A land-survey company that builds its own field equipment maps farmland and watches coastline from rough strips. It needs a fixed-wing uncrewed aeroplane with a petrol engine and a pusher propeller, because hired aircraft are rarely free when the weather is. Two people bring it in a van, rig it beside the strip and fly it in sun, light rain and salt air. Fuel gets spilt on it.

It carries the company's own cameras. One is a mapping camera, with a body of 90 × 90 × 68 mm and a lens of 62 mm diameter and 68 mm length, looking straight down. The other is a 60 mm pan-and-tilt ball that must see below and all round. Both work in one flight, with live video and telemetry.

The company builds twelve a year. It has joinery, sheet-metal, machining, laminating and electronics benches, and buys in casting, moulding, forging, forming, extrusion, printing and coating.

| Need | Target or limit |
|---|---|
| Payload: cameras, their mount and battery | 2.8 kg |
| Flight time with that payload | 3 h |
| Take-off mass | 25 kg at most |
| Manoeuvre load | 3.8 g |
| Landing load, shared by the main wheels | 3 g |
| Strip | 150 m of mown grass |
| Longest piece when taken apart | 1.8 m |
| Rigging by two people | 15 min |
| Loss of any one control battery | controls keep working |
| Made airframe parts, each aircraft | US$12,000 |
| Tooling in all | US$15,000 |

# The design

**What the brief means in newtons**

I size for 20 kg, not the 25 kg limit. At 3.8 g the lift is 20 × 9.81 × 3.8 = 746 N. Taking off the centre section's lift and the wing's own inertia leaves 265 N on each wing, 690 mm from its root. A 3 g landing puts 20 × 9.81 × 3 / 2 = 294 N on each main wheel, taken as 295 N.

With 0.99 m² of wing and a lift coefficient of 1.3, stall comes at about 16 m/s. Full load is then reached near 16 × √3.8 = 31 m/s, so I take 32 m/s, or 627 Pa, for tail and controls.

**1. One low boom under the propeller**

Twin booms would leave the propeller free, but need a second joint and connector, and the wing would have to carry the tail. One boom fixed to the pod has one joint and one connector. Its price is propeller diameter: a 483 mm propeller clears it by about 25 mm. A pitch of 356 mm lets that diameter absorb the engine's power.

Two tail panels in an upright V replace three surfaces. A ventral fin takes tail strikes.

**2. Breaking it down for the van**

The 1.8 m limit sets the wing: two panels and a fixed centre give a 3.5 m span. A one-piece wing of that span fails the limit.

- Each panel slides 250 mm over a 25 mm square 6061-T6 joiner, and one M6 bolt keeps it there.
- Two 8 mm pins set incidence and are home before the connector meets. Wing twist of about 627 × 0.45 × 0.28 × 0.1 = 8 N·m puts 42 N on pins 189 mm apart.
- The boom enters its socket by 160 mm and is held by two M6 screws. A key sets roll and depth.

All four rigging screws take the same 4 mm key.

**3. Skins that suit twelve a year**

Glass-epoxy skins would be lighter, but need moulds and many hours of laying up for each aircraft. The cost aim speaks against them. I use vacuum-formed ASA: 1.2 mm for the pod, 0.8 and 1.1 mm for the wing and 0.5 mm for the tail. Plywood frames and ribs and spruce stringers hold it in shape. Bare ASA does not bear petrol, so it gets fuel-proof polyurethane paint.

Compound-curved small parts are sintered PA12, which needs no tooling.

**4. Metal where the bending is**

Carbon tube would save mass, but the 25 kg limit leaves room for cheaper aluminium.

| Section | Working | Stress |
|---|---|---|
| Joiner, at the centre | 265 N × 0.82 m / 1,320 mm³ | 165 MPa |
| Wing spar tube, 28 × 1.3 mm, at the bolt hole | 265 N × 0.458 m / 950 mm³ | 128 MPa |
| Boom, 45 × 0.7 mm, at the holes for its rear screw and key | 126 N × 0.99 m / 880 mm³ | 142 MPa |
| Tail spar tube, 12 × 0.8 mm, 7075-T6 | 63 N × 0.26 m / 74 mm³ | 221 MPa |

6061-T6 yields near 240 MPa and 7075-T6 near 470 MPa. The wing tube stops at 1,000 mm, where the moment has fallen. A spruce packer laps it by 200 mm and carries on outboard.

**5. Control surfaces from one stock**

The wing is 17 mm thick at the hinge line all the way out, and the chord behind it stays 66 mm. Flaps and ailerons are therefore one 748 mm cedar piece, used four times.

| Axis | Needed | Available |
|---|---|---|
| Flap, aileron | 627 Pa × 0.049 m² × 0.033 m = 1.0 N·m | 2 N·m × 27.0/17.8 = 3.0 N·m at least |
| Ruddervator half | 627 × 0.0134 × 0.025 = 0.2 N·m | 1.05 × 25.2/17.8 = 1.5 N·m |
| Nose steering | under 0.5 N·m of tyre scrub | 2 × 26/18 = 2.9 N·m at mid-travel |
| Throttle | carburettor spring, about 0.5 N·m | 2 N·m |

Each ruddervator is split, with a servo for each half, so one dead servo leaves three halves working. Camera pan and tilt have the bought gimbal's own motors.

**6. Off the grass and back**

Reaching 18 m/s in 100 m takes 1.6 m/s², or 32 N, plus about 20 N of rolling drag. At 18 m/s that is 0.94 kW of thrust power, or about 1.9 kW at the shaft. A bought 55 cc two-stroke gives 3.5 kW at 8,000 rpm, which is 4.2 N·m, and drives the propeller directly. Its cylinder hangs in the firewall's wake, so a 40 × 64 mm duct turns ram air across the fins.

Landing is tighter, as the wheels have no brakes. Rolling drag alone stops the aircraft from 16 m/s in 20 × 16² / (2 × 20) = 128 m, which leaves 22 m for the flare. Air drag shortens the run by an amount not yet worked out.

The main legs are 6 mm 7075-T6. At the outer bolt hole they see 295 N × 0.254 m / 344 mm³ = 218 MPa. Their bends have a 36 mm inside radius, six times the thickness. That is tight for cold bending in T6: a trial bend must prove it, or the blanks be bent soft and then hardened.

The nose wheel carries about a tenth of the weight, so 60 N at 3 g. I allow the same force rearwards from a tuft. The lower steering block then takes 60 × 307/44 = 420 N, and the nose frame is doubled to 11 mm of plywood there.

**7. Three hours of fuel and current**

The 3.4-litre tank holds 2.5 kg, which allows 0.83 kg/h. It sits close to the centre of gravity, so burning it hardly changes trim.

- Controls: two 8 Ah packs at 4 A mean last 4 h together, or 2 h on one. Each has its own fuse and electronic switch.
- Payload: 10 Ah at 2.1 A lasts 4.8 h.
- Ignition: 2.2 Ah at 0.5 A lasts 4.4 h.

The main switch closes to turn the servo packs off, so a broken switch wire leaves the controls alive. The autopilot draws from the payload pack, or from the servo rail if that fails.

**8. Leads and hoses**

The servo leads of wings and tail are jacketed three-core cables. They part at a 9-pin connector on each wing and a 12-pin one at the boom's front end. Fuel hose is petrol-proof, with union nuts at the tank.

**Making**

- Vacuum forming and routing: pod, wing and tail skins.
- Laser cutting: plywood frames, trays, ribs and webs; spruce stringers; camera plate; blanks for main and nose legs.
- Powder printing: hatch, cowl, fairings, tips, tail root, mast, servo covers and horns.
- Sawing and drilling: tubes, spars, rails and control surfaces.
- Turning and milling: hubs, most spacers, pins, boom plugs, standoffs, fork and steering parts.
- Bought: engine, propeller, tank, servos, tyres, bearings, radios, autopilot, gimbal, packs and fasteners.

**Assembly and service**

1. Bond the frames, joiner, rails and boom socket, with the tank strapped in place, and lay the tail looms.
2. Fit the steering, nose gear and camera mount.
3. Bond on the right pod half and the nose cap with its air hoses, then close the left half over wet glass tape. Bond on fairings and tail cone.
4. Fit main gear, engine and ignition, then the battery tray, cameras, avionics and packs.
5. Build wings and tail on their spars, close the skins and hinge the surfaces.
6. Rig, fit the covers, balance and set the throws.

Once the kit's stand is under the boom, the nose packs and avionics come out through the top hatch, and the ignition pack from under the cowl. The belly cover opens the way to tank straps, chocks and hoses.

**Check against the brief**

| Target | Verdict |
|---|---|
| 2.8 kg payload | Allowed for in the mass budget; the cameras, plate and pack as fitted come to about 2.6 kg; the mount is to be load-tested at 2.8 kg |
| 3 h | Batteries met on mean current; fuel burn to be tested in flight |
| 25 kg | Met on estimate: the budget is 15.5 kg dry and 18 kg fuelled; adding up the pieces by volume and catalogue mass gives about 17.6 kg dry, plus about 0.4 kg of wire, so up to 20.5 kg fuelled; to be weighed |
| 3.8 g | Metal sections above stay below yield, also at 20.5 kg; skins, wood and bonds to be load-tested |
| 3 g landing | Leg at 218 MPa; whole gear to be drop-tested |
| 150 m of grass | Not shown: the landing run with flaps must be worked out, and wheel brakes added if it is too long; then both runs tested |
| 1.8 m pieces | Met: a wing with its pins is 1.64 m |
| 15 min rigging | To be timed |
| One control battery lost | Provided for, 2 h on the other if full, so a loss in the first two hours cuts a 3 h flight short; to be bench-tested |
| Cost and tooling | Not costed; formed skins, aluminium tube and printed parts serve it; parts, hours and forming patterns to be priced before release |
| Sun, rain, salt air, spilt fuel | Paint guards the ASA; the rest is open: covers lack seals, the cowl's scoops let rain in, and the plywood and much of the aluminium are bare. Seals, drained scoops, fuel-proof varnish and anodising must be added, then tested |
| Camera views | The mapping camera looks straight down; the ball pans full circle and tilts straight down, but the nose and main legs cross its view. The blind arcs must be drawn and put to the buyer |

Weak spots I accept:

- ASA and aluminium cost mass.
- The boom limits the propeller.

**A tail that can drop during a pack change**

With the nose packs out, the aircraft is barely nose-heavy; without the mapping camera too, it drops onto its fin, which hangs about 170 mm above the ground, and can strike a hand or foot. The kit therefore includes a plywood stand with wide feet and a felt-lined notch 235 mm above the ground. It goes under the boom 600 mm behind the collar, where the tube's underside is at 245 + 600 × sin 3.5° − 22.5 = 259 mm with the legs unloaded. At 80 N each the main legs give about 7 mm, which lowers the tube there by 7 × 1,668/754 = 15 mm, to about 244 mm. The tail can then sink only about 9 mm, less what the tyres give. It is set before any pack or camera comes out and stays until all are back. A label beside the hatch says so, and a red ribbon on the stand reminds the crew to take it away before the engine starts. The model shows neither the stand nor the label.

design.py (build123d, millimetres) builds the pieces and their assembly, and ends with product, the parts list, where each made piece names the folder of its shop programs. Its other words: bodies: what moves as one, the first standing still; joins: how the copies of a body hold; joints: a tree, each at 0 in the pose drawn; loops: pins that close a linkage; rolls: how it runs on the floor; order: each copy with the way it comes from, and how far; show: about six seconds of the product at work; along: threaded on before the wire is fixed; yearly: how many are made in a year; spec: the ratings, loads, sizes and flows of such a product; drives: what moves each axis; tools: tool points with their payload; balances: it walks, flies, swims or balances; harnesses: wires and cables with their ends, holds and runs, cut to length. Part 1 of 5:

FILE: design.py
"""Fixed-wing pusher UAV. x runs towards the left wing tip, y aft from the nose, z up from the ground."""

import math
from bisect import bisect
from collections import namedtuple
from functools import cache

from build123d import *


BOND = 0.15  # epoxy line
SEAM = BOND / 2  # of each of two shells
PLAY = 0.2  # of a tab in its slot
GAP = 0.5  # round a cover
LEAD_IN = 0.5  # chamfer of bores and shaft ends
CLEAR = {3: 3.4, 4: 4.5, 5: 5.5, 6: 6.6}  # ISO 273 clearance holes
PILOT = {2.2: 1.7, 2.9: 2.3}  # for tapping screws

POD_ROWS = (  # y, half width, keel, crown, widest line, fullness above and below it, depth of the waist
    (0, 4, 309, 317, 313, 2, 2, 0),
    (10, 21, 295, 338, 315, 2, 2, 0),
    (50, 48, 271, 374, 320, 2.1, 2.1, 0),
    (150, 83, 240, 423, 330, 2.2, 2.3, 0),
    (300, 110, 210, 468, 341, 2.3, 2.5, 0),
    (450, 121, 195, 493, 350, 2.4, 2.6, 0),
    (600, 122, 188, 507, 357, 2.8, 2.6, 0),
    (750, 117, 186, 522, 364, 3.2, 2.6, 0),
    (850, 109, 186, 551, 375, 2.9, 2.6, 0.04),
    (950, 97, 188, 590, 394, 2.6, 2.6, 0.22),
    (1030, 87, 195, 604, 415, 2.6, 2.6, 0.48),
    (1100, 80, 204, 603, 433, 2.7, 2.7, 0.76),
)
POD_START, POD_END, POD_WALL = 4, POD_ROWS[-1][0], 1.2
LINING = POD_WALL + BOND  # depth of whatever is bonded inside the skin
WAIST_Z, WAIST_SPREAD = 340, 90
POD_DRAFT = math.tan(math.radians(1.3))  # at keel and crown
HATCH_EDGE = ((136, 411, 7), (196, 409, 150), (492, 462, 14))  # y, z and radius of each corner
HATCH_SCREWS = ((212, 418), (465, 464))  # y, z
HATCH_NOTCH_AT, HATCH_NOTCH, HATCH_POCKET = (425, 452), 15, (22, 5.3)  # for a finger, on the left: y, z; diameter; diameter, depth
BELLY_COVER_Y, BELLY_COVER_Z, BELLY_SCREWS, DRAIN = (636, 792), 210, ((649, 203), (779, 203)), 6  # under the tank bay
TAPE_W, TAPE_T = 25, 0.3  # glass tape, laid wet behind each butt seam of pod, wings and tail
KEEL_TAPES, CROWN_TAPES = ((40, 129), (187, 285), (349, 452), (532, 625), (803, 1090)), ((40, 124), (503, 700))  # between ports and rims
RIM_DEPTH, RIM_OUT, RIM_IN, RIM_BOSS, RIM_BOSS_DEPTH = 3.4, 9, 5, 9, 9
INSERT_D, INSERT_LENGTH, INSERT_DEPTH = 4, 4, 1.6
COWL_FRONT, COWL_EDGE_Z, COWL_FALL, COWL_CORNER, COWL_LAND = 862, 525, 11, 6, 16
COWL_SCREWS = ((890, 529), (955, 516), (1072, 493))  # y, z
SCOOP_AT, SCOOP_SLANT, SCOOP = (1008, 535), 27, (60, 20, 7)  # length, width, height
PROBE_D, PROBE_Y, PROBE_Z, STATIC_Y, CAP_SPIGOT = 4, (-62, 34), POD_ROWS[0][4], -34, (14, 20)
PROBE_TAILS = {"Pitot": (0, PROBE_Y[1], 4.5), "Static": (0, PROBE_Y[1], -4.5)}
PANE, BEZEL_D, BEZEL_H = (64, 2), 72, 3.6  # window of the mapping camera
COLLAR_ROWS = ((178, 104, 390, 546), (226, 118, 350, 550))  # z, width, front, back
COLLAR_CORNER, PRINT_WALL = 26, 1.5
FAIRING_ROWS = (  # inward from the wing root: nose length, thickness, thickness at the hinge line, tail length, sink
    (0.3, 270, 43, 17, 66, 0), (20, 306, 48, 21, 71, 2), (40, 356, 57, 29, 82, 5), (60, 392, 66, 37, 95, 8), (90, 402, 74, 44, 104, 18))
FAIRING_FACE, FAIRING_NEST = 5, 45  # it is printed across the diagonal of the powder bed

# ---- Frames and trays, birch plywood
NOSE_FRAME, BAY_FRAME, FRONT_FRAME, BACK_FRAME = (117, 122), (620, 624), (811.5, 817.5), (842.5, 848.5)
STEERING_SADDLE, GEAR_FRAME, BOOM_FRAME, FIREWALL = (178, 184), (940, 946), (1000, 1006), (POD_END - 8, POD_END)
NOSE_DOUBLER, TANK_STOP = (111, NOSE_FRAME[0]), (875.5, 879.5)
RAIL_X, RAIL_W, RAIL_Y, RAIL_Z = 56, 12, (NOSE_FRAME[0], TANK_STOP[1]), (301, 316)
TRAY, SHELF = 4, 6
TRAY_TOP = RAIL_Z[1] + TRAY
BATTERY_TRAY_END, BATTERY_TRAY_SCREWS = 260, (226, 250)
AVIONICS_TRAY_Y, AVIONICS_TRAY_W, AVIONICS_TRAY_SCREWS = (378, 606), 132, (386, 472)
DECK_TOP, DECK_TAB_X, TAB = 440, 40, 20
DECK_SLOT = (DECK_TOP - TRAY, DECK_TOP + 2)  # with room for a fillet of epoxy
GEAR_PLATE_Z, GEAR_TAB_X = (224, 233), 35
GROMMET = (10, 14, 6, 19, 1.5)  # bore, neck and its length, collar and its thickness
SPLIT_GROMMET, SPARK_HOLE = (8, 28, 6, 33, 1.5), (36, 459)  # the hole passes the plug cap
LOOM_HOLE = (86, 370, GROMMET[1])  # x, z, diameter
BAY_LINTEL, LOW_LINTEL, LOW_SILL = 470, 290, 248  # edges of the windows
FIREWALL_LEADS = {"sensor": (12, 478), "fuel": (-12, 488)}
FIREWALL_HOLES = {"throttle": (16, 559, 14), "air": (0, 520, 20), "spark": (*SPARK_HOLE, SPLIT_GROMMET[1]), **{name: (*at, GROMMET[1]) for name, at in FIREWALL_LEADS.items()}}

# ---- Wing and tail panels: x along the hinge line from the root, y aft of it
Servo = namedtuple("Servo", "length width up down axis ears pitch rows screw")
STANDARD_SERVO = Servo(40.4, 20, 10, 26.7, 10.1, 54.5, 49.5, (-5, 5), 2.9)  # standard case, 25-tooth spline
THIN_SERVO = Servo(30, 10, 6, 26, 7, 43, 38, (0,), 2.2)
SERVO_EAR, SERVO_COLLAR, SERVO_SPLINE, ARM_RISE, ARM, LEVER = 2.5, 1.6, 5.9, 5.6, 18, 2
Panel = namedtuple("Panel", "rows span back camber skins seats chord droop tube web ribs links servo servo_at horn stringers lap")
WING = Panel(
    rows=((0, 270, 43), (520, 244, 39), (1040, 204, 35), (1560, 122, 25)),  # x, nose to hinge line, thickness
    span=1560, back=17, camber=0.015, chord=66, droop=3.5,
    skins=(0.8, 1.1),
    seats=(1.55, 0.95, 1.5),  # depth of the frame at the nose, above, and below, where it is bedded in thickened epoxy
    tube=(-120, 3, 28, 1.3, 0, 1000),
    web=(-96, -90), ribs=tuple(range(197, 1400, 197)), links=(376, 1127),
    servo=STANDARD_SERVO, servo_at=(-62, 1), horn=(4, -28), lap=3,
    stringers=(  # upper or lower skin, y, from, to, depth. The upper skin buckles at 0.23 % of strain; 3.8 g gives it 0.10 %
        (1, -40, 7, 1553, 8), (1, -65, 7, 1553, 8), (1, -137, 7, 1192, 10), (1, -168, 7, 995, 10), (1, -200, 7, 798, 10),
        (-1, -52, 7, 324, 7), (-1, -56, 392, 1075, 7), (-1, -137, 7, 1192, 7), (-1, -178, 7, 995, 7)))
TAIL = Panel(
    rows=((0, 212, 24), (540, 114, 16)), span=540, back=11, camber=0, skins=(0.5, 0.5), seats=(0.68, 0.68, 0.68), chord=50, droop=0,
    tube=(-92, 0, 12, 0.8, -38, 360), web=(-80, -77), ribs=(30, 145, 245, 350, 450), links=(125, 325),
    servo=THIN_SERVO, servo_at=(-54, 0), horn=(4, -26), lap=2,
    stringers=(  # 0: one under each skin
        (0, -104, 7, 458, 5), (0, -128, 7, 358, 5), (0, -154, 7, 153, 5), (1, -44, 7, 533, 5), (-1, -44, 139, 275, 5), (-1, -44, 339, 533, 5)))
STRINGER_T, RIB_NOSE = 2, 14  # RIB_NOSE: the ribs end so far behind the leading edge, clear of its tape
WING_ROOT, DIHEDRAL = (130, 950, 484), 2
RIB, ROOT_RIB, SPIGOT, EDGE = 3, 6, 6, 1.2  # EDGE: thickness of the trailing edge
REAR_SPAR = (-11.5, -3.5)
SURFACE_LENGTH, WING_HINGES = 748, (-320, -110, 110, 320)  # flap and aileron alike
TRAILING_BLOCK = (1503, WING.span)
RUDDERVATORS, TAIL_HINGE_INSET = ((1.5, 268.5), (271, 538)), 34
HINGE_SHANK, HINGE_KNUCKLE, HINGE_REACH, SURFACE_NOSE = 3, 4, 18, 2.1
HORN_PEGS, HORN_PEG, HORN_PEG_TOP, HORN_BOSS, HORN_BUSH = (12, 22), 4, 5, 7.6, 3
HORN_PLATE = (16, 18, 1.5)  # on top of each ruddervator
COVER_X, BEARER, COVER_SCREWS, COVER_PAD = (-47, 11), 8, (-39, 3), 2.6
WING_TIP_ROWS = ((0, 1, 1, 1), (22, 0.94, 0.94, 0.99), (42, 0.82, 0.78, 0.96), (54, 0.66, 0.52, 0.92), (60, 0.45, 0.2, 0.86))  # x, shares of nose, thickness, tail
TAIL_TIP_ROWS = ((0, 1, 1, 1), (18, 0.98, 0.97, 1), (34, 0.96, 0.86, 1), (43, 0.93, 0.6, 0.99), (47, 0.87, 0.25, 0.97))
JOINER, JOINER_WALL, JOINER_REACH, JOINER_KNEE, JOINER_RADIUS, JOINER_BOLT_X = 25, 2.4, 250, 62, 150, 75
WING_BOLT_X, JOINER_NUT = 232, 20
WING_PINS, WING_PIN, WING_PIN_NOSE, PIN_SLOT = ((-215, 3), (-26, 1.5)), (8, 30), (1, 7), 1  # y, z; diameter, length; tip radius, length
WING_PLUG_AT, WING_PLUG, WING_PLUG_DEPTH, WING_SOCKET_DEPTH = (-58, 2), (26, 11), 10, 11
WHIP_AT, WHIP_LENGTH = (1430, -28), 85
RECEIVER_X, RECEIVER_Y, RECEIVER_Z = (1423, 1465), (-54, -21), (-8, 7)
RECEIVER_BAY = WING._replace(links=RECEIVER_X[1:])  # in the right wing, of the size of a servo's
PACKER_X, PACKER_H = (800, 1320), 20
CLEVIS, CLEVIS_D, CLEVIS_SHANK, CLEVIS_SLOT, PIN, EYE, ROD_D, ROD_IN, ROD_THREAD, LONG_LINK = 20, 6, 5, 9, 2, 2.1, 3, 7, 12, 85
PIN_LEAF, PIN_CLIP_Y, PIN_CLIP_MOUTH = 0.3, (13, 17), 4.3  # folding spring pin, after DIN 71752

# ---- Boom and tail root: y along the boom from its collar
BOOM_AT, BOOM_RISE = (0, 1209, 245), 3.5
BOOM_D, BOOM_WALL, BOOM_Y = 45, 0.7, (-160, 900)
SOCKET_D, SOCKET_WALL, SOCKET_Y = 48.3, 1.5, (-213, 0)
BOOM_SCREWS, SADDLE = (-150, -16), (12, 1.2)  # two M6 draw the boom down on the socket's floor; their washers: diameter, least thickness
BOOM_PLUG, BOOM_PLUG_D, BOOM_PLUG_BORE = 12, BOOM_D - 2 * BOOM_WALL - PLAY, 25
BOOM_KEY, BOOM_KEY_TOP, KEY_HOLE, KEY_SLOT, KEYWAY = (4, 10), 24, 4.05, 4.2, (6, 24.4)  # a pin over the rear screw sets the boom's roll and depth
TAIL_SOCKET_Y, TAIL_SOCKET_RING = (-171, -160.5), (-169, -163)
RING_D, RING_Y, RING_CHAMFERS = 55, (-5, 4), (2, 0.8)
TAIL_VEE, TAIL_SWEEP, TAIL_ROOT, STUB_WALL = 34.5, 13, (45, 1008), 1.25
SLEEVE_D, SLEEVE_Y, SLEEVE_TAPER, TAIL_WIRE_Y, TAIL_WIRE_D = 48, (735, 1068), 1007, 945, 12
BULKHEAD_BORE, BULKHEAD_T = 26, 16  # under the spars' sockets: stops the boom, ties the two spars together and keeps the leads off the tube's edge
FIN_ROWS = ((-20, 772, 1040, 14), (-60, 808, 1037, 12), (-92, 840, 1033, 9), (-106, 862, 1015, 6), (-112, 890, 960, 3))  # z, front, back, thickness
FIN_SLOT = (940, -44, 22, 7)

# ---- Landing gear
MAIN_Y, TRACK, MAIN_TYRE, NOSE_TYRE = 894, 616, (125, 42), (100, 34)
HUB_SEAT, HUB_RIM, HUB_W, HUB_LIP, HUB_DISH, HUB_WELL = 44, 49, 30, 2, (42, 32), 25
Wheel = namedtuple("Wheel", "axle bearing width core bore well")  # axle; bearing's outside and width; hub: over the bearings, bore between them, well's width
MAIN_WHEEL, NOSE_WHEEL = Wheel(8, 19, 6, 24, 16.5, 16), Wheel(6, 15, 5, 18, 12.5, 11)  # bearings 698 and 696
AXLE_HOLE, MAIN_AXLE_HOLE, SPACER_D, SPACER_WALL = NOSE_WHEEL.axle + 0.1, MAIN_WHEEL.axle + 0.1, 8, 0.9
MAIN_SPACER_D, MAIN_SPACER_FOOT, AXLE_SHIM = 11, 19, 0.5
BEARING_PLAY = 0.02  # in its seat, for retaining compound: a press fit that held when warm would take up the bearing's play
LEG_T, LEG_RADIUS, LEG_SLOPE, LEG_X, LEG_BOLTS = 6, 36, 35, (6, 82, 279), (19, 54)  # LEG_X: inner end, knee, ankle
LEG_W, LEG_MIDDLE_W = (64, 28), 40  # root and foot
GEAR_BAR, GEAR_SLEEVE = (124, 25, 10), (12, 2.5)  # sleeve: diameter, wall
STEER_Y, STEER, STEER_RANGE, TRAIL = 140, 25, 30, 4
LEAF_T, LEAF_W, LEAF_RADIUS, LEAF_TOP, LEAF_HEEL, LEAF_END, FORK_SLOPE = 4, 34, 67, 227, 18, 55, 35
FORK_T, FORK_GAP, FORK_W, FORK_Y, FORK_SCREW = 10, 40, 52, (-80, 8), (9, 66)
SHAFT_BORE, SHAFT_D, SHAFT_TOP, CROSS_PIN, CROSS_PIN_Z = 8, 7.95, 315, 3, 247
FLANGE_D, FLANGE_T, FLANGE_BOSS, FLANGE_SCREW = 29, 8, 14, 10.5
BLOCK, BLOCK_Z, BLOCK_BOLT_X, BLOCK_BORE = (42, 26, 14), (256, 300), 14, 8.1
TILLER, TILLER_T, TILLER_HUB, TILLER_LUG, TILLER_SCREW, TILLER_SLIT = 26, 10, 16, (12, 15), -10.5, 1
TILLER_Z = BLOCK_Z[0] + BLOCK[2] + PLAY
STEER_LINK_Z = TILLER_Z + LEVER / 2 + 8
SHELF_PRONG = (22, 31)

# ---- Engine: y aft from its mounting face
ENGINE_AT, ENGINE_BOLT, ENGINE_LUG = (0, 1148, 538), 33, 6
ISOLATOR_D, ISOLATOR_T, ISOLATOR_NECK, STANDOFF_TIP = 20, 4, (12, 3.5), 12  # the collar is squeezed from 5
MOUNT_SLEEVE_D, MOUNT_SLEEVE_WALL = 8, 1.2
MOUNT_SLEEVE = FIREWALL[1] - FIREWALL[0] + 2 * ISOLATOR_T  # takes the bolt's clamp and sets the squeeze
STANDOFF = ENGINE_AT[1] - POD_END - ISOLATOR_T
CYLINDER_Y, EXHAUST_AT, EXHAUST_BOLTS = 36, (-40, -60), (20, 52)
SILENCER_D, SILENCER_X, SILENCER_Y = 50, -72, (-22, 68)
THROTTLE_AT, THROTTLE_RANGE = (0, -18, 21), 75
DUCT_PLAN = ((80, 1095), (120, 1095), (120, 1172, 50), (42, 1218), (42, 1158), (80, 1138, 20))  # the air's way, in the aircraft's x and y
DUCT_Z, DUCT_OUTLET_X, DUCT_FOOT, DUCT_SCREWS = (426, 490), 48, ((54, 80), (POD_END, POD_END + 9), (446, 476)), ((59, 453), (62, 470))
PROP_Y, PROP_HUB, PROP_PILOT, PROP_BOLTS, PROP_WASHER = 100, (46, 18), 10, 29, (40, 4)
PROP_PITCH = 356  # 19 x 14 inch: the boom limits the diameter, so the pitch takes up the engine's 3.5 kW at 8000 rpm
BLADE_ROWS = ((16, 26, 15), (45, 30, 11), (80, 39, 8), (125, 44, 6), (170, 40, 4.5), (210, 30, 3), (232, 19, 2), (241.5, 7, 1))  # radius, chord, thickness

# ---- Mast and aerials
MAST_Y, MAST_TOP, DISC_D, DISC_T, GNSS_D, GNSS_T, MAST_BORE = 788, 703, 115, 20, 68, 13, 12
MAST_ROWS = ((515, 50, 100), (530, 50, 100), (545, 42, 84), (560, 29, 56), (590, 25, 46), (690, 23, 42))  # z, width, chord
MAST_SCREW = (17, 770, 535)  # x, y, seat
FILLER_Y, FILLER_D, VENT_AT = 720, 11, (660, 240)  # the vent: y, z on the left side
BLADE_AT, BLADE, BLADE_SCREW = (132, 585, 372), (5, 34, 20, 424), 32  # thickness, chord at the middle and the tips, length
MAIN_SWITCH_AT, IGNITION_SWITCH_AT = (425, 385), (918, 425)  # y, z on the left side

# ---- Equipment, each as width, length, height
TANK, TANK_Y, TANK_CORNER, TANK_STRAPS = (140, 200, 130), 775, 14, (700, 790)
CHOCK, CHOCK_Y, CHOCK_SCREW = (30, 24, 3), TANK_Y - TANK[1] / 2 - GAP, 6  # length, height, lip; its face; from there to its screw
HOSE_TAIL, HOSE_TAIL_BORE, HOSE_NUT = 4, 2.4, 8  # for hose of 3 mm bore; on petrol lines a union nut clamps it
PAYLOAD_PACK, PAYLOAD_PACK_Y = (126, 46, 64), 187
SERVO_PACK, SERVO_PACK_Y = (104, 34, 48), 235
IGNITION_PACK, IGNITION_PACK_X = (30, 70, 18), -28
IGNITION, IGNITION_X, IGNITION_Y = (38, 56, 22), 22, 1038
STRAP_W, STRAP_T = 20, 1
MAPPER, MAPPER_Y, MAPPER_LENS, MAPPER_SCREW, MAPPER_PORT = (90, 90, 68), 317, (62, 68), (30, 51), 56
GIMBAL_AT, GIMBAL_BALL, GIMBAL_D, GIMBAL_SCREW, GIMBAL_PORT = (0, 492, 175), 60, 68, 28, 74
GIMBAL_EAR, GIMBAL_EAR_PORT = (9, 4), 14  # its ears pass the belly by four lobes of the port, and are screwed through these
DAMPER, DAMPER_Y, CAMERA_PLATE_T, CAMERA_PLATE_Y = (10, 15), (275, 520), 3, (259, 534)
CAMERA_PLATE_TOP = RAIL_Z[0] - DAMPER[1]
AUTOPILOT, AUTOPILOT_Y, PAD_T = (44, 82, 16), 553, 4
RADIO, RADIO_AT, RADIO_SCREW = (34, 62, 16), (44, 560), 36
BOARD_T, BOARD_POST, BOARD_INSET = 1.6, 10, 4.5
POWER_BOARD, POWER_BOARD_Y = (100, 76), 429
CUTOUT_BOARD, CUTOUT_BOARD_Y = (64, 38), 972

SIDES = (1, -1)  # left, right
UP = (Align.CENTER, Align.CENTER, Align.MIN)
CUT = Mode.SUBTRACT
WING_FRAME = Location(WING_ROOT, (0, -DIHEDRAL, 0))
BOOM = Location(BOOM_AT, (BOOM_RISE, 0, 0))
SOCKET = BOOM * Pos(0, 0, (SOCKET_D - BOOM_D) / 2 - SOCKET_WALL)
TAIL_ON_BOOM = Rot(0, -TAIL_VEE, 0) * Pos(*TAIL_ROOT) * Rot(0, 0, TAIL_SWEEP)
STEERING = Location((0, STEER_Y, 0), (0, 0, STEER))
FORK_ON_STEERING = Location((0, TRAIL, NOSE_TYRE[0] / 2), (-FORK_SLOPE, 0, 0))
ENGINE, TANK_PLACE = Location(ENGINE_AT), Pos(0, TANK_Y, RAIL_Z[1])


# ======== Features


def slab(x, y, z, mode=Mode.ADD):
    """A block between the given limits; a single number is a width about the middle."""
    spans = [(-s / 2, s / 2) if isinstance(s, (int, float)) else sorted(s) for s in (x, y, z)]
    with Locations(tuple(sum(s) / 2 for s in spans)):
        Box(*(b - a for a, b in spans), mode=mode)


def peg(d, start, end, mode=Mode.ADD):
    """A round boss, or a hole, from one point to another."""
    run = Vector(end) - Vector(start)
    with Locations(Plane(start, z_dir=run)):
        Cylinder(d / 2, run.length, align=UP, mode=mode)


def spot(place, x=0, y=0, z=0):
    return (place * Pos(x, y, z)).position


def way(place, x=0, y=0, z=0):
    return spot(place, x, y, z) - place.position


def polar(radius, degrees):
    return Vector(radius * math.cos(math.radians(degrees)), radius * math.sin(math.radians(degrees)))


def outline(corners, plane=Plane.XY):
    """A polygon whose corners may carry a radius as their third number."""
    area = sum(a[0] * b[1] - a[1] * b[0] for a, b in zip(corners, [*corners[1:], corners[0]]))
    with BuildSketch(plane) as sketch:
        Polygon(*[c[:2] for c in corners][::1 if area > 0 else -1], align=None)
        for corner in corners:
            if len(corner) > 2:
                fillet(sketch.vertices().sort_by_distance((*corner[:2], 0))[0], corner[2])
    return sketch.sketch


def both_sides(half):
    """The corners of one half, and their mirror images."""
    return [*half, *[(-c[0], *c[1:]) for c in reversed(half)]]


def spin(profile, mode=Mode.ADD):
    """Revolves (radius, z) corners about Z."""
    revolve(outline(profile, Plane.XZ), Axis.Z, mode=mode)


def other_hand(piece):
    with BuildPart() as twin:
        add(piece.mirror(Plane.YZ))
    return twin.part


def mirrored(place, plane="x"):
    """The place on the right side for a piece that is symmetric across its own x, y or z."""
    flip = lambda v, axis: Vector(-v.X, v.Y, v.Z) * (-1 if axis == plane else 1)
    return Plane(flip(place.position, ""), flip(way(place, x=1), "x"), flip(way(place, z=1), "z")).location


def sided(side, place, plane="x"):
    return place if side > 0 else mirrored(place, plane)


@cache
def fair(rows):
    """A batten through the rows: the natural cubic spline of each column over the first."""
    at = [r[0] for r in rows]
    step = [b - a for a, b in zip(at, at[1:])]
    bend = [[0.0] * len(rows[0]) for _ in rows]
    for _ in range(40):
        for k in range(1, len(rows) - 1):
            g, h = step[k - 1], step[k]
            bend[k] = [(6 * ((c - b) / h - (b - a) / g) - g * p - h * q) / (2 * (g + h))
                       for a, b, c, p, q in zip(*rows[k - 1:k + 2], bend[k - 1], bend[k + 1])]

    def row(s):
        k = min(max(bisect(at, s) - 1, 0), len(rows) - 2)
        t = (s - at[k]) / step[k]
        return [(1 - t) * a + t * b + (((1 - t) ** 3 - 1 + t) * p + (t ** 3 - t) * q) * step[k] ** 2 / 6
                for a, b, p, q in zip(rows[k], rows[k + 1], bend[k], bend[k + 1])][1:]
    return row


def solve(rising, low, high):
    """Where a rising function passes zero."""
    for _ in range(30):
        middle = (low + high) / 2
        low, high = (low, middle) if rising(middle) > 0 else (middle, high)
    return middle


# ======== The pod's lines


@cache
def pod_row(y):
    return fair(tuple((math.sqrt(r[0] + 0.5), *r[1:]) for r in POD_ROWS))(math.sqrt(y + 0.5))


def pod_skin(y, turn):
    """A point of the left skin; turn runs from -90 at the keel to 90 at the crown."""
    half, keel, crown, widest, full_up, full_down, waist = pod_row(y)
    c, s, _ = polar(1, turn)
    n, rise = (full_up, crown - widest) if s > 0 else (full_down, widest - keel)
    reach = (abs(s) ** n + abs(c) ** n) ** (-1 / n)
    z = widest + (rise - POD_DRAFT * abs(half * reach * c)) * reach * s
    return Vector(half * reach * c * (1 - waist * math.exp(-((z - WAIST_Z) / WAIST_SPREAD) ** 2)), y, z)


def pod_normal(y, turn):
    return (pod_skin(y + 0.05, turn) - pod_skin(y - 0.05, turn)).cross(pod_skin(y, turn + 0.1) - pod_skin(y, turn - 0.1)).normalized()


def pod_point(y, turn, depth):
    return pod_skin(y, turn) - pod_normal(y, turn) * depth


def pod_lining(y, turn, depth=LINING):
    """The point at that depth under the skin which lies in the station y."""
    start = y
    for _ in range(3):
        start += y - pod_point(start, turn, depth).Y
    return pod_point(start, turn, depth)


def on_pod(y, z=None, top=None):
    """A place on the left skin, at a height or at an x on top: its z points out, its y aft."""
    if z is not None:
        turn = solve(lambda t: pod_skin(y, t).Z - z, -90, 90)
    else:
        turn = solve(lambda t: top - pod_skin(y, t).X, 5, 90)
    out = pod_normal(y, turn)
    return Plane(pod_skin(y, turn), Vector(0, 1, 0).cross(out), out).location


def pod_half_width(y, z):
    """Inside the skin."""
    return pod_lining(y, solve(lambda t: pod_lining(y, t, POD_WALL).Z - z, -90, 90), POD_WALL).X


TURNS = [7.5 * k - 90 for k in range(25)]


def ring(points):
    """A closed, symmetric section through the points of its left half, keel first."""
    rise = (points[-1] - points[0]).normalized() * POD_DRAFT
    ends = [(rise + (1, 0, 0)) * (points[1] - points[0]).length, (rise - (1, 0, 0)) * (points[-1] - points[-2]).length]
    half = Edge.make_spline(points, ends, parameters=list(range(len(points))), scale=False)
    return Wire([half, half.mirror(Plane.YZ)])


@cache
def pod(depth=0.0):
    """The pod's body at a depth under its skin. It runs past both ends of the shells."""
    first, last, count = 1 - depth / 5, POD_END + 4 + depth, 28
    rings = []
    for k in range(count + 1):
        y = first + (last - first) * (k / count) ** 1.6
        points = [pod_point(y, turn, depth) for turn in TURNS]
        if k in (0, count):
            points = [Vector(p.X, points[len(points) // 2].Y, p.Z) for p in points]
        rings.append(ring(points))
    return Solid.make_loft(rings)


def hatch_side(grow=0.0):
    """The hatch's opening, seen from the side."""
    with BuildSketch(Plane.YZ) as side:
        add(outline([*HATCH_EDGE, (HATCH_EDGE[-1][0], 520, 7), (HATCH_EDGE[0][0], 480, 7)]))
        if grow:
            offset(amount=grow)
    return side.sketch


def cowl_side(grow=0.0):
    """The cowl's opening, seen from the side."""
    front, edge, back = COWL_FRONT - grow, COWL_EDGE_Z - grow * 0.83, POD_END + 20
    fall = (back - front) * math.tan(math.radians(COWL_FALL))
    return outline([(front, edge, max(COWL_CORNER + grow, 2)), (back, edge - fall), (back, 630), (front, 630)], Plane.YZ)


def belly_side(grow=0.0):
    """The opening under the tank bay, seen from the side."""
    (front, back), top = BELLY_COVER_Y, BELLY_COVER_Z + grow
    return outline([(y, z, 7 + grow) for y, z in ((front - grow, top), (back + grow, top), (back + grow, 170 - grow), (front - grow, 170 - grow))], Plane.YZ)


HATCH_SEATS = [sided(s, on_pod(y, z)) for y, z in HATCH_SCREWS for s in SIDES]
COWL_SEATS = [sided(s, on_pod(y, z)) for y, z in COWL_SCREWS for s in SIDES]
BELLY_SEATS = [sided(s, on_pod(y, z)) for y, z in BELLY_SCREWS for s in SIDES]
NOTCH_SEAT = on_pod(*HATCH_NOTCH_AT)
PANE_SEAT = Plane(pod_skin(MAPPER_Y, -90), (1, 0, 0), (0, *tuple(pod_normal(MAPPER_Y, -90))[1:])).location
SWITCH_SEATS = [on_pod(*MAIN_SWITCH_AT), on_pod(*IGNITION_SWITCH_AT)]
VENT_SEAT, FILLER_SEAT = on_pod(*VENT_AT), on_pod(FILLER_Y, top=0)
JOINER_END = spot(WING_FRAME, JOINER_REACH, *WING.tube[:2])
JOINER_AT = Vector(0, JOINER_END.Y, JOINER_END.Z - (JOINER_END.X - JOINER_KNEE) * math.tan(math.radians(DIHEDRAL)))
SIDE_WINDOWS = {  # y, z, length, height
    "joiner": (JOINER_AT.Y, JOINER_AT.Z + 1.5, JOINER + 3, JOINER + 5),
    "wing leads": (WING_ROOT[1] + WING_PLUG_AT[0], WING_ROOT[2], 30, 16),
    "main leg": (MAIN_Y, GEAR_PLATE_Z[1] + 2, LEG_W[0] + 3, 15),
    "aerial lead": (*BLADE_AT[1:], 10, 10)}
BELLY_PORTS = {"steering": (STEER_Y, FLANGE_BOSS + 3), "mapping camera": (MAPPER_Y, MAPPER_PORT), "gimbal": (GIMBAL_AT[1], GIMBAL_PORT), "boom screw": (round(spot(BOOM, 0, BOOM_SCREWS[0], -37).Y), 14)}
CROWN_PORTS = {"filler": (FILLER_Y, 13), "mast lead": (MAST_Y, MAST_BORE)}
GIMBAL_SCREWS = [(sx * GIMBAL_SCREW, GIMBAL_AT[1] + sy * GIMBAL_SCREW) for sx in SIDES for sy in SIDES]
WINDOW_CORNER = 2
SKIN_HOLES = [(seat, 6.2) for seat in (*SWITCH_SEATS, VENT_SEAT)]  # in the left half only


# ======== Pod shells and fairings. Their paint is fuel-proof polyurethane, as bare ASA does not bear petrol


@cache
def pod_shell():
    with BuildPart() as shell:
        add(pod())
        slab((SEAM, 200), (POD_START, POD_END), (0, 700), Mode.INTERSECT)
        add(pod(POD_WALL), mode=CUT)
        with BuildPart(mode=CUT):
            extrude(hatch_side(), 150, both=True)
            extrude(cowl_side(), 150, both=True)
            extrude(belly_side(), 150, both=True)
            with BuildSketch(Plane.YZ.offset(45)):
                for y, z, length, height in SIDE_WINDOWS.values():
                    with Locations((y, z)):
                        RectangleRounded(length, height, WINDOW_CORNER)
            extrude(amount=100)
            for y, d in BELLY_PORTS.values():
                peg(d, (0, y, 150), (0, y, 270))
            for at in GIMBAL_SCREWS[:2]:
                peg(GIMBAL_EAR_PORT, (*at, 150), (*at, 270))
            for y, d in CROWN_PORTS.values():
                peg(d, (0, y, 490), (0, y, 560))
            peg(CLEAR[3], (*MAST_SCREW[:2], 490), (*MAST_SCREW[:2], 560))
    return shell.part


def make_left_pod_shell():
    with BuildPart() as shell:
        add(pod_shell())
        with BuildPart(mode=CUT):
            for seat, d in SKIN_HOLES:
                peg(d, spot(seat, z=-4), spot(seat, z=2))
    return shell.part


def make_right_pod_shell():
    return other_hand(pod_shell())


def cover_features(opening, seats):
    """A piece of the pod's skin, with a hole for each screw."""
    extrude(opening(-GAP), 150, both=True)
    add(pod(), mode=Mode.INTERSECT)
    add(pod(POD_WALL), mode=CUT)
    with Locations(*seats):
        Cylinder(CLEAR[3] / 2, 8, mode=CUT)


def make_hatch():
    with BuildPart() as hatch:
        cover_features(hatch_side, HATCH_SEATS)
        with Locations(NOTCH_SEAT):
            Cylinder(HATCH_NOTCH / 2, 8, mode=CUT)
    return hatch.part


def make_belly_cover():
    """Opens the way to the tank's straps, chocks and hoses, and is its petrol-proof drip tray."""
    with BuildPart() as cover:
        cover_features(belly_side, BELLY_SEATS)
        peg(DRAIN, (0, TANK_Y, 170), (0, TANK_Y, BELLY_COVER_Z), CUT)
    return cover.part


def rim_features(seats):
    """Thins a blank to a land under the skin, with a boss and an insert's hole under each screw."""
    add(pod(LINING), mode=Mode.INTERSECT)
    add(pod(RIM_DEPTH), mode=CUT)
    with Locations(*[seat * Pos(0, 0, -RIM_BOSS_DEPTH) for seat in seats]):
        Cylinder(RIM_BOSS / 2, RIM_BOSS_DEPTH - 2.4, align=UP)
        Cylinder(INSERT_D / 2, RIM_BOSS_DEPTH, align=UP, mode=CUT)


def rim_round(opening, seats):
    extrude(opening(RIM_OUT), 150, both=True)
    extrude(opening(-RIM_IN), 150, both=True, mode=CUT)
    with Locations(*seats):
        Cylinder(RIM_BOSS - 1, 2 * RIM_BOSS_DEPTH)
    rim_features(seats)


def make_hatch_rim():
    d, depth = HATCH_POCKET
    with BuildPart() as rim:
        rim_round(hatch_side, HATCH_SEATS)
        peg(d + 4, spot(NOTCH_SEAT, z=-depth - 2), spot(NOTCH_SEAT, z=-2.6))
        peg(d, spot(NOTCH_SEAT, z=-depth), spot(NOTCH_SEAT), CUT)
    return rim.part


def make_belly_rim():
    with BuildPart() as rim:
        rim_round(belly_side, BELLY_SEATS)
    return rim.part


def tape_section(outer, inner):
    """Closes two curves that lie side by side."""
    return Face(Wire([outer, Edge.make_line(outer @ 1, inner @ 1), inner, Edge.make_line(inner @ 0, outer @ 0)]))


def pod_tape(seam, ends):
    """Along the keel (-1) or the crown (1)."""
    sections = []
    for y in (ends[0] + thickness(ends) * k / 8 for k in range(9)):
        edge = solve(lambda t: pod_lining(y, seam * (90 - t)).X - TAPE_W / 2, 0, 45)
        halves = [[pod_lining(y, seam * (90 - edge * k / 3), depth) for k in range(4)] for depth in (LINING, LINING + TAPE_T)]
        sections.append(tape_section(*[Edge.make_spline([Vector(math.copysign(half[abs(k)].X, k), y, half[abs(k)].Z) for k in range(-3, 4)], parameters=list(range(7))) for half in halves]))
    with BuildPart() as tape:
        loft(sections)
    return tape.part


def make_keel_tape(number):
    return pod_tape(-1, KEEL_TAPES[number - 1])


def make_crown_tape(number):
    return pod_tape(1, CROWN_TAPES[number - 1])


def make_cowl_rim():
    with BuildPart() as rim:
        extrude(cowl_side(RIM_OUT), 150, both=True)
        extrude(cowl_side(-COWL_LAND), 150, both=True, mode=CUT)
        slab(400, (FIREWALL[0] - 1, 1200), (400, 700), CUT)
        rim_features(COWL_SEATS)
    return rim.part


def make_cowl():
    length, width, height = SCOOP
    scoops = [sided(s, on_pod(*SCOOP_AT) * Rot(0, 0, SCOOP_SLANT)) for s in SIDES]
    hood = [(-length / 2, -6), (-length / 2, height), (0, height - 1, 60), (length / 2, -1), (length / 2, -6)]
    duct = [(-length / 2 - 1, 0.5), (-length / 2 - 1, height - 1.4), (0, height - 2.6), (length / 4, 0.5), (length / 4, -8), (-length / 3, -8), (-length / 3, 0.5)]
    with BuildPart() as cowl:
        extrude(cowl_side(-GAP), 150, both=True)
        slab(400, (POD_END, 1200), (400, 700), CUT)
        add(pod(), mode=Mode.INTERSECT)
        extrude([(at * outline(hood, Plane.YZ)).face() for at in scoops], width / 2, both=True)
        add(pod(POD_WALL), mode=CUT)
        extrude([(at * outline(duct, Plane.YZ)).face() for at in scoops], width / 2 - PRINT_WALL, both=True, mode=CUT)
        with Locations(*COWL_SEATS):
            Cylinder(CLEAR[3] / 2, 8, mode=CUT)
    return cowl.part


def make_nose_cap():
    with BuildPart() as cap:
        slab(60, (0, POD_START - BOND), (280, 350))
        add(pod(), mode=Mode.INTERSECT)
        peg(CAP_SPIGOT[0], (0, POD_START - 1, PROBE_Z), (0, CAP_SPIGOT[1], PROBE_Z))
        peg(PROBE_D + PLAY, (0, -1, PROBE_Z), (0, CAP_SPIGOT[1], PROBE_Z), CUT)
    return cap.part


def tube(d, wall, ends):
    """A length of round tube along Y."""
    with BuildPart() as length:
        peg(d, (0, ends[0], 0), (0, ends[1], 0))
        peg(d - 2 * wall, (0, ends[0], 0), (0, ends[1], 0), CUT)
    return length.part


def make_window_bezel():
    at = lambda z: spot(PANE_SEAT, z=z)
    with BuildPart() as bezel:
        peg(BEZEL_D, at(-6), at(BEZEL_H))
        peg(MAPPER_PORT, at(-6), at(BEZEL_H), CUT)
        peg(PANE[0] + 2, at(BEZEL_H - PANE[1] - GAP), at(BEZEL_H), CUT)
        add(pod(-BOND), mode=CUT)
    return bezel.part


def make_camera_collar():
    with BuildPart() as collar:
        for wall, mode in ((0, Mode.ADD), (PRINT_WALL, CUT)):
            for z, width, front, back in COLLAR_ROWS:
                with BuildSketch(Plane.XY.offset(z + wall)):
                    with Locations((0, (front + back) / 2)):
                        RectangleRounded(width - 2 * wall, back - front - 2 * wall, COLLAR_CORNER - wall)
            loft(mode=mode)
        add(pod(-BOND), mode=CUT)
        peg(GIMBAL_PORT, (0, GIMBAL_AT[1], 170), (0, GIMBAL_AT[1], 185), CUT)
        for at in GIMBAL_SCREWS:
            peg(GIMBAL_EAR_PORT, (*at, 170), (*at, 185), CUT)
    return collar.part


def make_mast():
    top, r = MAST_TOP, DISC_D / 2
    lean = math.degrees(math.atan2(-pod_normal(MAST_Y, 90).Y, pod_normal(MAST_Y, 90).Z))
    with BuildPart() as mast:
        for z, width, chord in MAST_ROWS:
            with BuildSketch(Location((0, MAST_Y, z), (lean * (z < 570), 0, 0))):
                Ellipse(width / 2, chord / 2)
        loft(ruled=True)
        disc = [(0, top - DISC_T), (r - 22, top - DISC_T), (r, top - 17, 3), (r, top - 7, 5), (r - 14, top, 8), (0, top)]
        hollow = [(0, top - 18), (r - 22, top - 18), (r - 2, top - 15), (r - 2, top - 9), (r - 15, top - 2), (GNSS_D / 2 + 2, top - 2), (GNSS_D / 2 + 2, top - 14), (0, top - 14)]
        for profile, mode in ((disc, Mode.ADD), (hollow, CUT)):
            revolve(Pos(0, MAST_Y) * outline(profile, Plane.XZ), Axis((0, MAST_Y, 0), (0, 0, 1)), mode=mode)
        add(pod(-0.05), mode=CUT)
        peg(GNSS_D + 2 * BOND, (0, MAST_Y, top - GNSS_T + 1), (0, MAST_Y, top + 1), CUT)
        with BuildSketch(Pos(0, MAST_Y, top)):
            Ellipse(width / 2 - 2, chord / 2 - 2)
        extrude(amount=-200, mode=CUT)
        with Locations(*[(s * MAST_SCREW[0], *MAST_SCREW[1:]) for s in SIDES]):
            Cylinder(CLEAR[3] / 2, 60, mode=CUT)
            Cylinder(3.4, 40, align=UP, mode=CUT)
            Cylinder(2.75, 200, align=UP, mode=CUT)  # the key passes under the receiver
    return mast.part


MAST_INSERT_Z = on_pod(MAST_SCREW[1], top=MAST_SCREW[0]).position.Z - 2.2


def make_mast_pad():
    x, y, _ = MAST_SCREW
    with BuildPart() as pad:
        with BuildSketch(Plane.XY.offset(MAST_INSERT_Z - 7)):
            with Locations((0, y + 10)):
                RectangleRounded(2 * x + 16, 42, 6)
            with Locations((0, MAST_Y)):
                Circle(MAST_BORE / 2 + 2, mode=CUT)
            with Locations((x, y), (-x, y)):
                Circle(INSERT_D / 2, mode=CUT)
        extrude(amount=40)
        add(pod(LINING), mode=Mode.INTERSECT)
    return pad.part


def make_filler_pad():
    """Bridges the seam under the filler, whose body is bonded in it."""
    with BuildPart() as pad:
        peg(36, spot(FILLER_SEAT, z=-7), spot(FILLER_SEAT, z=2))
        peg(FILLER_D + PLAY, spot(FILLER_SEAT, z=-7), spot(FILLER_SEAT, z=2), CUT)
        add(pod(LINING), mode=Mode.INTERSECT)
    return pad.part


def make_cooling_duct():
    """Takes ram air from beside the pod's left flank and turns it across the cylinder's fins."""
    air, (low, high) = outline(DUCT_PLAN), DUCT_Z
    with BuildSketch() as outside:
        add(air)
        offset(amount=POD_WALL)
    with BuildPart() as duct:
        extrude(Pos(0, 0, low - POD_WALL) * outside.sketch, high - low + 2 * POD_WALL)
        slab(*DUCT_FOOT)
        extrude(Pos(0, 0, low) * air, high - low, mode=CUT)
        slab((DUCT_OUTLET_X, 200), (POD_END + GAP, 1300), (0, 700), Mode.INTERSECT)
        for x, z in DUCT_SCREWS:
            peg(9, (x, POD_END, z), (x, POD_END + 1, z))
            peg(PILOT[2.9], (x, POD_END, z), (x, DUCT_FOOT[1][1], z), CUT)
    return duct.part


@cache
def make_left_aerial_foot():
    x, y, z = BLADE_AT
    with BuildPart() as foot:
        with BuildSketch(Plane.YZ.offset(x)):
            with Locations((y, z)):
                SlotOverall(2 * BLADE_SCREW + 26, 24, rotation=90)
                Circle(6, mode=CUT)
        extrude(amount=-25)
        add(pod(-BOND), mode=CUT)
        for s in SIDES:
            peg(PILOT[2.9], (x, y, z + s * BLADE_SCREW), (x - 25, y, z + s * BLADE_SCREW), CUT)
    return foot.part


def make_right_aerial_foot():
    return other_hand(make_left_aerial_foot())


def cone_section(share, wall):
    """From the pod's lower lobe (0) to the round of the boom's collar (1); the crest falls in a hollow curve."""
    waist = solve(lambda t: pod_skin(POD_END, t).Z - WAIST_Z, -90, 0)
    lobe = [pod_lining(POD_END, -90 + (waist + 90) * k / 9, wall) for k in range(10)]
    lobe += [Vector(lobe[-1].X * 0.6, 0, WAIST_Z + 15 - wall), Vector(0, 0, WAIST_Z + 21 - wall)]
    start, end = POD_END + BOND - wall, BOOM_AT[1] + RING_Y[0] + 3 + wall
    points = []
    for k, p in enumerate(lobe):
        round_ = polar(RING_D / 2 - 1 - wall, -90 + 180 * k / (len(lobe) - 1))
        left = (1 - share) ** (1 + 2.5 * (k / len(lobe)) ** 2)
        points.append(Vector(left * p.X + (1 - left) * round_.X, start + share * (end - start), left * p.Z + (1 - left) * (BOOM_AT[2] + round_.Y)))
    return Face(ring(points))


def make_tail_cone():
    shares = (0, 0.12, 0.3, 0.5, 0.75, 1)
    screw = SOCKET * Pos(0, BOOM_SCREWS[1], 0)
    with BuildPart() as cone:
        loft([cone_section(share, 0) for share in shares])
        with BuildPart(mode=CUT):
            loft([cone_section(share, 1.8) for share in shares])
            with Locations(screw):
                slab(120, (-10, 30), 200, CUT)  # solid where it is bonded to the socket
        peg(SOCKET_D + 2 * BOND, spot(SOCKET, y=-130), spot(SOCKET, y=10), CUT)
        peg(2 * RING_D, spot(SOCKET, y=RING_Y[0] - BOND), spot(SOCKET, y=10), CUT)
        peg(SADDLE[0] + 1, spot(screw, z=-50), spot(screw), CUT)
    return cone.part


# ======== Frames and trays: cut flat, with the height or the length along Y


def frame_blank(station):
    """The largest outline that clears the skin and its seam tapes over the frame's thickness."""
    points = []
    for turn in TURNS:
        out = pod_normal(station[0], turn)
        taped_seam = abs(turn) > 80 and any(front < station[0] < back for front, back in (CROWN_TAPES if turn > 0 else KEEL_TAPES))
        p = min((pod_lining(y, turn, LINING + (TAPE_T + BOND) * taped_seam) for y in station), key=lambda q: q.X * out.X + q.Z * out.Z)
        points.append(Vector(p.X, p.Z))
    face = Face(ring(points))
    return face if face.normal_at().Z > 0 else -face


def window(width, heights, radius, x=0):
    with Locations((x, sum(heights) / 2)):
        RectangleRounded(width, heights[1] - heights[0], radius, mode=CUT)


def slots(x, width, heights):
    with Locations(*{(s * x, sum(heights) / 2) for s in SIDES}):
        Rectangle(width + PLAY, heights[1] - heights[0] + PLAY, mode=CUT)


def holes(d, x, *ys):
    with Locations(*{(s * x, y) for s in SIDES for y in ys}):
        Circle(d / 2, mode=CUT)


def thickness(station):
    return station[1] - station[0]


STEER_SHELF_TOP = STEER_LINK_Z - STANDARD_SERVO.up - ARM_RISE
THROTTLE_SHELF_TOP = ENGINE_AT[2] + THROTTLE_AT[2] - STANDARD_SERVO.up - ARM_RISE
THROTTLE_SERVO_Y = ENGINE_AT[1] + THROTTLE_AT[1] - LONG_LINK


def nose_blank(station):
    add(frame_blank(station))
    window(300, (385, 500), 1)
    window(70, (334, 370), 12)
    holes(CLEAR[4], BLOCK_BOLT_X, *[z + BLOCK[2] / 2 for z in BLOCK_Z])


def make_nose_frame():
    with BuildPart() as frame:
        with BuildSketch():
            nose_blank(NOSE_FRAME)
            slots(RAIL_X, RAIL_W, RAIL_Z)
            slots(0, 2 * TAB, (RAIL_Z[1], TRAY_TOP))
            slots(sum(SHELF_PRONG) / 2, thickness(SHELF_PRONG), (STEER_SHELF_TOP - SHELF, STEER_SHELF_TOP))
        extrude(amount=thickness(NOSE_FRAME))
    return frame.part


def make_nose_doubler():
    """Bonded on the nose frame, over its slots: together they take the nose leg's moment."""
    with BuildPart() as frame:
        with BuildSketch():
            nose_blank(NOSE_DOUBLER)
        extrude(amount=thickness(NOSE_DOUBLER))
    return frame.part


def make_steering_saddle():
    """Carries the steering shelf on the belly."""
    with BuildPart() as frame:
        with BuildSketch():
            add(frame_blank(STEERING_SADDLE))
            window(300, (STEER_SHELF_TOP - SHELF, 500), 1)
        extrude(amount=thickness(STEERING_SADDLE))
    return frame.part


def tank_way():
    """The tank slides on the rails, forward to the hatch."""
    window(TANK[0] + 4, (RAIL_Z[1] - 2, RAIL_Z[1] + TANK[2] + 3), TANK_CORNER)
    slots(RAIL_X, RAIL_W, (RAIL_Z[0], RAIL_Z[1] + 4))


def make_bay_frame():
    with BuildPart() as frame:
        with BuildSketch():
            add(frame_blank(BAY_FRAME))
            window(196, (326, BAY_LINTEL), 55)
            window(140, (222, LOW_LINTEL), 30)
            tank_way()
        extrude(amount=thickness(BAY_FRAME))
    return frame.part


def make_tank_stop():
    """On the rails' ends, behind the tank."""
    half = RAIL_X + RAIL_W
    with BuildPart() as stop:
        with BuildSketch():
            add(outline(both_sides([(half, RAIL_Z[0] - 6, 4), (half, RAIL_Z[1] + 28, 12)])))
            window(76, (RAIL_Z[0] + 3, RAIL_Z[1] + 14), 10)
            slots(RAIL_X, RAIL_W, RAIL_Z)
        extrude(amount=thickness(TANK_STOP))
    return stop.part


def make_tank_chock():
    """Straddles a rail ahead of the tank. It is unscrewed from below to let the tank out."""
    length, height, lip = CHOCK
    with BuildPart() as chock:
        strip([(0, -lip), (0, height, 2), (-CHOCK_SCREW - 3, height, 4), (-length, lip, 2), (-length, -lip)], (-RAIL_W / 2 - lip, RAIL_W / 2 + lip))
        slab(RAIL_W + 2 * GAP, (-length, 0), (-lip, 0), CUT)
        peg(PILOT[2.9], (0, -CHOCK_SCREW, 0), (0, -CHOCK_SCREW, height), CUT)
    return chock.part


def wing_frame(station):
    with BuildPart() as frame:
        with BuildSketch():
            add(frame_blank(station))
            window(120, (LOW_SILL, LOW_LINTEL), 16)
            tank_way()
            holes(CLEAR[5], JOINER_BOLT_X, JOINER_AT.Z)
            holes(LOOM_HOLE[2], *LOOM_HOLE[:2])
            if station == FRONT_FRAME:
                window(90, (206, 234), 13)
            if station == BACK_FRAME:
                slots(GEAR_TAB_X, TAB, GEAR_PLATE_Z)
        extrude(amount=thickness(station))
    return frame.part


def make_front_wing_frame():
    return wing_frame(FRONT_FRAME)


def make_rear_wing_frame():
    return wing_frame(BACK_FRAME)


def make_gear_frame():
    with BuildPart() as frame:
        with BuildSketch():
            add(frame_blank(GEAR_FRAME))
            window(300, (DECK_TOP + 10, 700), 1)
            window(112, (LOW_SILL, 420), 24)
            slots(GEAR_TAB_X, TAB, GEAR_PLATE_Z)
            slots(DECK_TAB_X, TAB, DECK_SLOT)
        extrude(amount=thickness(GEAR_FRAME))
    return frame.part

def socket_hole(station):
    """The boom's socket passes a frame at a slant."""
    rise = math.tan(math.radians(BOOM_RISE))
    with Locations((0, BOOM_AT[2] + (sum(station) / 2 - BOOM_AT[1]) * rise)):
        SlotOverall(SOCKET_D + PLAY + 0.1 + thickness(station) * rise, SOCKET_D + PLAY, rotation=90, mode=CUT)


def make_boom_frame():
    with BuildPart() as frame:
        with BuildSketch():
            add(frame_blank(BOOM_FRAME))
            window(300, (DECK_TOP - TRAY, 700), 1)
            window(64, (285, 415), 24)
            socket_hole(BOOM_FRAME)
        extrude(amount=thickness(BOOM_FRAME))
    return frame.part


def make_firewall():
    with BuildPart() as frame:
        with BuildSketch():
            add(frame_blank(FIREWALL))
            socket_hole(FIREWALL)
            holes(ISOLATOR_NECK[0], ENGINE_BOLT, ENGINE_AT[2] - ENGINE_BOLT, ENGINE_AT[2] + ENGINE_BOLT)
            slots(0, 2 * TAB, DECK_SLOT)
            slots(0, 1.5 * TAB, (THROTTLE_SHELF_TOP - SHELF, THROTTLE_SHELF_TOP))
            for x, z, d in (*FIREWALL_HOLES.values(), *[(*at, CLEAR[3]) for at in DUCT_SCREWS]):
                with Locations((x, z)):
                    Circle(d / 2, mode=CUT)
        extrude(amount=thickness(FIREWALL))
    return frame.part


def tabs(x, width, station):
    with Locations(*{(s * x, sum(station) / 2) for s in SIDES}):
        Rectangle(width, thickness(station))


def make_gear_plate():
    front, back = BACK_FRAME[1], GEAR_FRAME[0]
    with BuildPart() as plate:
        with BuildSketch():
            add(outline(both_sides([(int(pod_half_width(max(y, MAIN_Y), GEAR_PLATE_Z[0]) - 2), y) for y in (front, MAIN_Y, back)])))
            tabs(GEAR_TAB_X, TAB, BACK_FRAME)
            tabs(GEAR_TAB_X, TAB, GEAR_FRAME)
            for x in LEG_BOLTS:
                holes(GEAR_SLEEVE[0] + PLAY, x, MAIN_Y)
        extrude(amount=thickness(GEAR_PLATE_Z))
    return plate.part


def make_gear_bar():
    """Under the gear plate: the nut of the legs' screws, and the beam that takes the moment from leg to leg."""
    with BuildPart() as beam:
        Box(*GEAR_BAR)
        with Locations(*[(s * x, 0) for s in SIDES for x in LEG_BOLTS]):
            Hole(6 / 2)  # M6
    return beam.part


def make_gear_sleeve():
    """Potted in the gear plate: the legs' screws clamp metal, not wood."""
    d, wall = GEAR_SLEEVE
    return make_ring(d - 2 * wall, d, thickness(GEAR_PLATE_Z))


def board_holes(size):
    return [(sx * (size[0] / 2 - BOARD_INSET), sy * (size[1] / 2 - BOARD_INSET)) for sx in SIDES for sy in SIDES]


def strap_slots(at, across, turned=0):
    with Locations(Location(at, turned)):
        with GridLocations(across + STRAP_T, 0, 2, 1):
            Rectangle(4, STRAP_W + 2, mode=CUT)


def make_ignition_deck():
    front, back = GEAR_FRAME[1], FIREWALL[0]
    with BuildPart() as deck:
        with BuildSketch():
            add(outline(both_sides([(int(pod_half_width(y, DECK_TOP - TRAY) - 0.5), y) for y in (front, back)])))
            tabs(DECK_TAB_X, TAB, GEAR_FRAME)
            tabs(0, 2 * TAB, FIREWALL)
            strap_slots((IGNITION_X, IGNITION_Y), IGNITION[0])
            strap_slots((IGNITION_PACK_X, IGNITION_Y), IGNITION_PACK[0])
            with Locations(*[(x, CUTOUT_BOARD_Y + y) for x, y in board_holes(CUTOUT_BOARD)]):
                Circle(CLEAR[3] / 2, mode=CUT)
        extrude(amount=TRAY)
    return deck.part


def servo_screws(servo):
    middle = servo.length / 2 - servo.axis
    return [(x, middle + s * servo.pitch / 2) for x in servo.rows for s in SIDES]


def servo_pocket(y):
    """For a standard servo with its output at y and its long end forward."""
    servo = STANDARD_SERVO
    with Locations((0, y + servo.axis - servo.length / 2)):
        Rectangle(21, 41, mode=CUT)
    with Locations(*[(x, y - along) for x, along in servo_screws(servo)]):
        Circle(PILOT[servo.screw] / 2, mode=CUT)


def make_steering_shelf():
    inner, outer = SHELF_PRONG
    front, servo_y = NOSE_FRAME[0], STEER_Y + LONG_LINK
    edge = [(pod_half_width(y, STEER_SHELF_TOP - SHELF) - GAP, y) for y in (servo_y - 60, servo_y - 15, servo_y + 28)]
    with BuildPart() as shelf:
        with BuildSketch():
            with BuildLine():
                Polyline((0, servo_y - 52), (inner, servo_y - 60), (inner, front), (outer, front), (outer, NOSE_FRAME[1] + 1), edge[0])
                ThreePointArc(*edge)
                Line(edge[2], (0, edge[2][1]))
                mirror(about=Plane.YZ)
            make_face()
            servo_pocket(servo_y)
        extrude(amount=SHELF, dir=(0, 0, 1))
    return shelf.part


def make_throttle_shelf():
    with BuildPart() as shelf:
        with BuildSketch():
            add(outline(both_sides([(21, THROTTLE_SERVO_Y - 46, 6), (21, FIREWALL[0])])))
            tabs(0, 1.5 * TAB, FIREWALL)
            servo_pocket(THROTTLE_SERVO_Y)
        extrude(amount=SHELF)
    return shelf.part


RAIL_HOLES = [*[(y, PILOT[2.9]) for y in BATTERY_TRAY_SCREWS + AVIONICS_TRAY_SCREWS], *[(y, CLEAR[3]) for y in (*DAMPER_Y, CHOCK_Y - CHOCK_SCREW)]]


def make_rail():
    with BuildPart() as rail:
        slab(RAIL_W, RAIL_Y, thickness(RAIL_Z))
        for y, d in RAIL_HOLES:
            with Locations((0, y)):
                Hole(d / 2)
    return rail.part


def make_battery_tray():
    half = RAIL_X + RAIL_W / 2
    with BuildPart() as tray:
        with BuildSketch():
            add(outline(both_sides([(half, NOSE_FRAME[1], 4), (half, BATTERY_TRAY_END, 4)])))
            tabs(0, 2 * TAB - 1, NOSE_FRAME)
            strap_slots((0, PAYLOAD_PACK_Y), PAYLOAD_PACK[1], 90)
            strap_slots((0, SERVO_PACK_Y), SERVO_PACK[1], 90)
            holes(CLEAR[3], RAIL_X, *BATTERY_TRAY_SCREWS)
        extrude(amount=TRAY)
    return tray.part


def make_avionics_tray():
    with BuildPart() as tray:
        with BuildSketch():
            add(outline(both_sides([(AVIONICS_TRAY_W / 2, y, 5) for y in AVIONICS_TRAY_Y])))
            window(66, (POWER_BOARD_Y - 26, POWER_BOARD_Y + 26), 10)
            holes(CLEAR[3], RAIL_X, *AVIONICS_TRAY_SCREWS)
            holes(8, RAIL_X, DAMPER_Y[1])
            holes(CLEAR[3], RADIO_AT[0], RADIO_AT[1] - RADIO_SCREW, RADIO_AT[1] + RADIO_SCREW)
            holes(22, 0, GIMBAL_AT[1])
            with Locations(*[(x, POWER_BOARD_Y + y) for x, y in board_holes(POWER_BOARD)]):
                Circle(CLEAR[3] / 2, mode=CUT)
        extrude(amount=TRAY)
    return tray.part


MAPPER_SCREWS = [(sx * MAPPER_SCREW[0], MAPPER_Y + sy * MAPPER_SCREW[1]) for sx in SIDES for sy in SIDES]


def make_camera_plate():
    with BuildPart() as plate:
        with BuildSketch():
            add(outline(both_sides([(RAIL_X + 8, y, 8) for y in CAMERA_PLATE_Y])))
            holes(MAPPER_LENS[0] + 4, 0, MAPPER_Y)
            window(100, (380, 454), 12)
            holes(50, 0, GIMBAL_AT[1])
            holes(CLEAR[3], RAIL_X, *DAMPER_Y)
        extrude(amount=CAMERA_PLATE_T)
        with Locations(*MAPPER_SCREWS, *GIMBAL_SCREWS):
            Hole(3 / 2)  # M3
    return plate.part


# ======== Aerofoils


def foil_point(s, side, length, thick, back, camber):
    """At the share s of the way from the nose to the hinge line: a NACA four-digit section, faired to the thickness back."""
    naca = lambda c: 5 * (0.2969 * math.sqrt(c) - 0.126 * c - 0.3516 * c ** 2 + 0.2843 * c ** 3 - 0.1015 * c ** 4)
    half = thick * naca(0.76 * s) + (back / 2 - thick * naca(0.76)) * s ** 3
    return Vector(0, -length * (1 - s), side * half + 4 * camber * length * s * (1 - s))


def foil(x, shape, depth=0.0, tail=0.0, droop=0.0, sink=0.0, skew=0.0, stop=0.0):
    """The section at x, at one depth under the skin or three (nose, above, below). It ends at y = stop, or runs on by tail to a trailing edge."""
    count, sides, (front, *depths) = 14, [], depth if isinstance(depth, tuple) else [depth] * 3
    for side, depth in zip(SIDES, depths):
        points = [Vector(0, front - shape[0], 0)]
        for k in range(1, count + 1):
            before, here, after = (foil_point((k / count + d) ** 2, side, *shape) for d in (-0.001, 0, 0.001))
            run = (after - before).normalized()
            points.append(here + Vector(0, run.Z, -run.Y) * side * (front + (depth - front) * min(k / 3, 1)))
        points[-1] += run * ((stop - points[-1].Y) / run.Y)
        sides.append(points)
    nose = sides[0][::-1] + sides[1][1:]
    back = [nose[-1], *[Vector(0, tail, z - droop) for z in (-EDGE / 2, EDGE / 2) if tail], nose[0]]
    nose, back = ([p + Vector(x + skew * p.Y, 0, -sink) for p in points] for points in (nose, back))
    return Face(Wire([Edge.make_spline(nose, parameters=list(range(len(nose)))), *map(Edge.make_line, back, back[1:])]))


def shape_at(panel, x):
    return (*fair(panel.rows)(x), panel.back, panel.camber)


def skin_t(panel, side):
    return panel.skins[SIDES.index(side)]


def skin_z(panel, x, y, side, depth=0.0):
    """The height of the upper (1) or lower (-1) skin, at a depth under it."""
    shape = shape_at(panel, x)
    here, ahead = (foil_point(1 + (y - d) / shape[0], side, *shape).Z for d in (0, 0.1))
    return here - side * depth * math.hypot(1, (here - ahead) / 0.1)
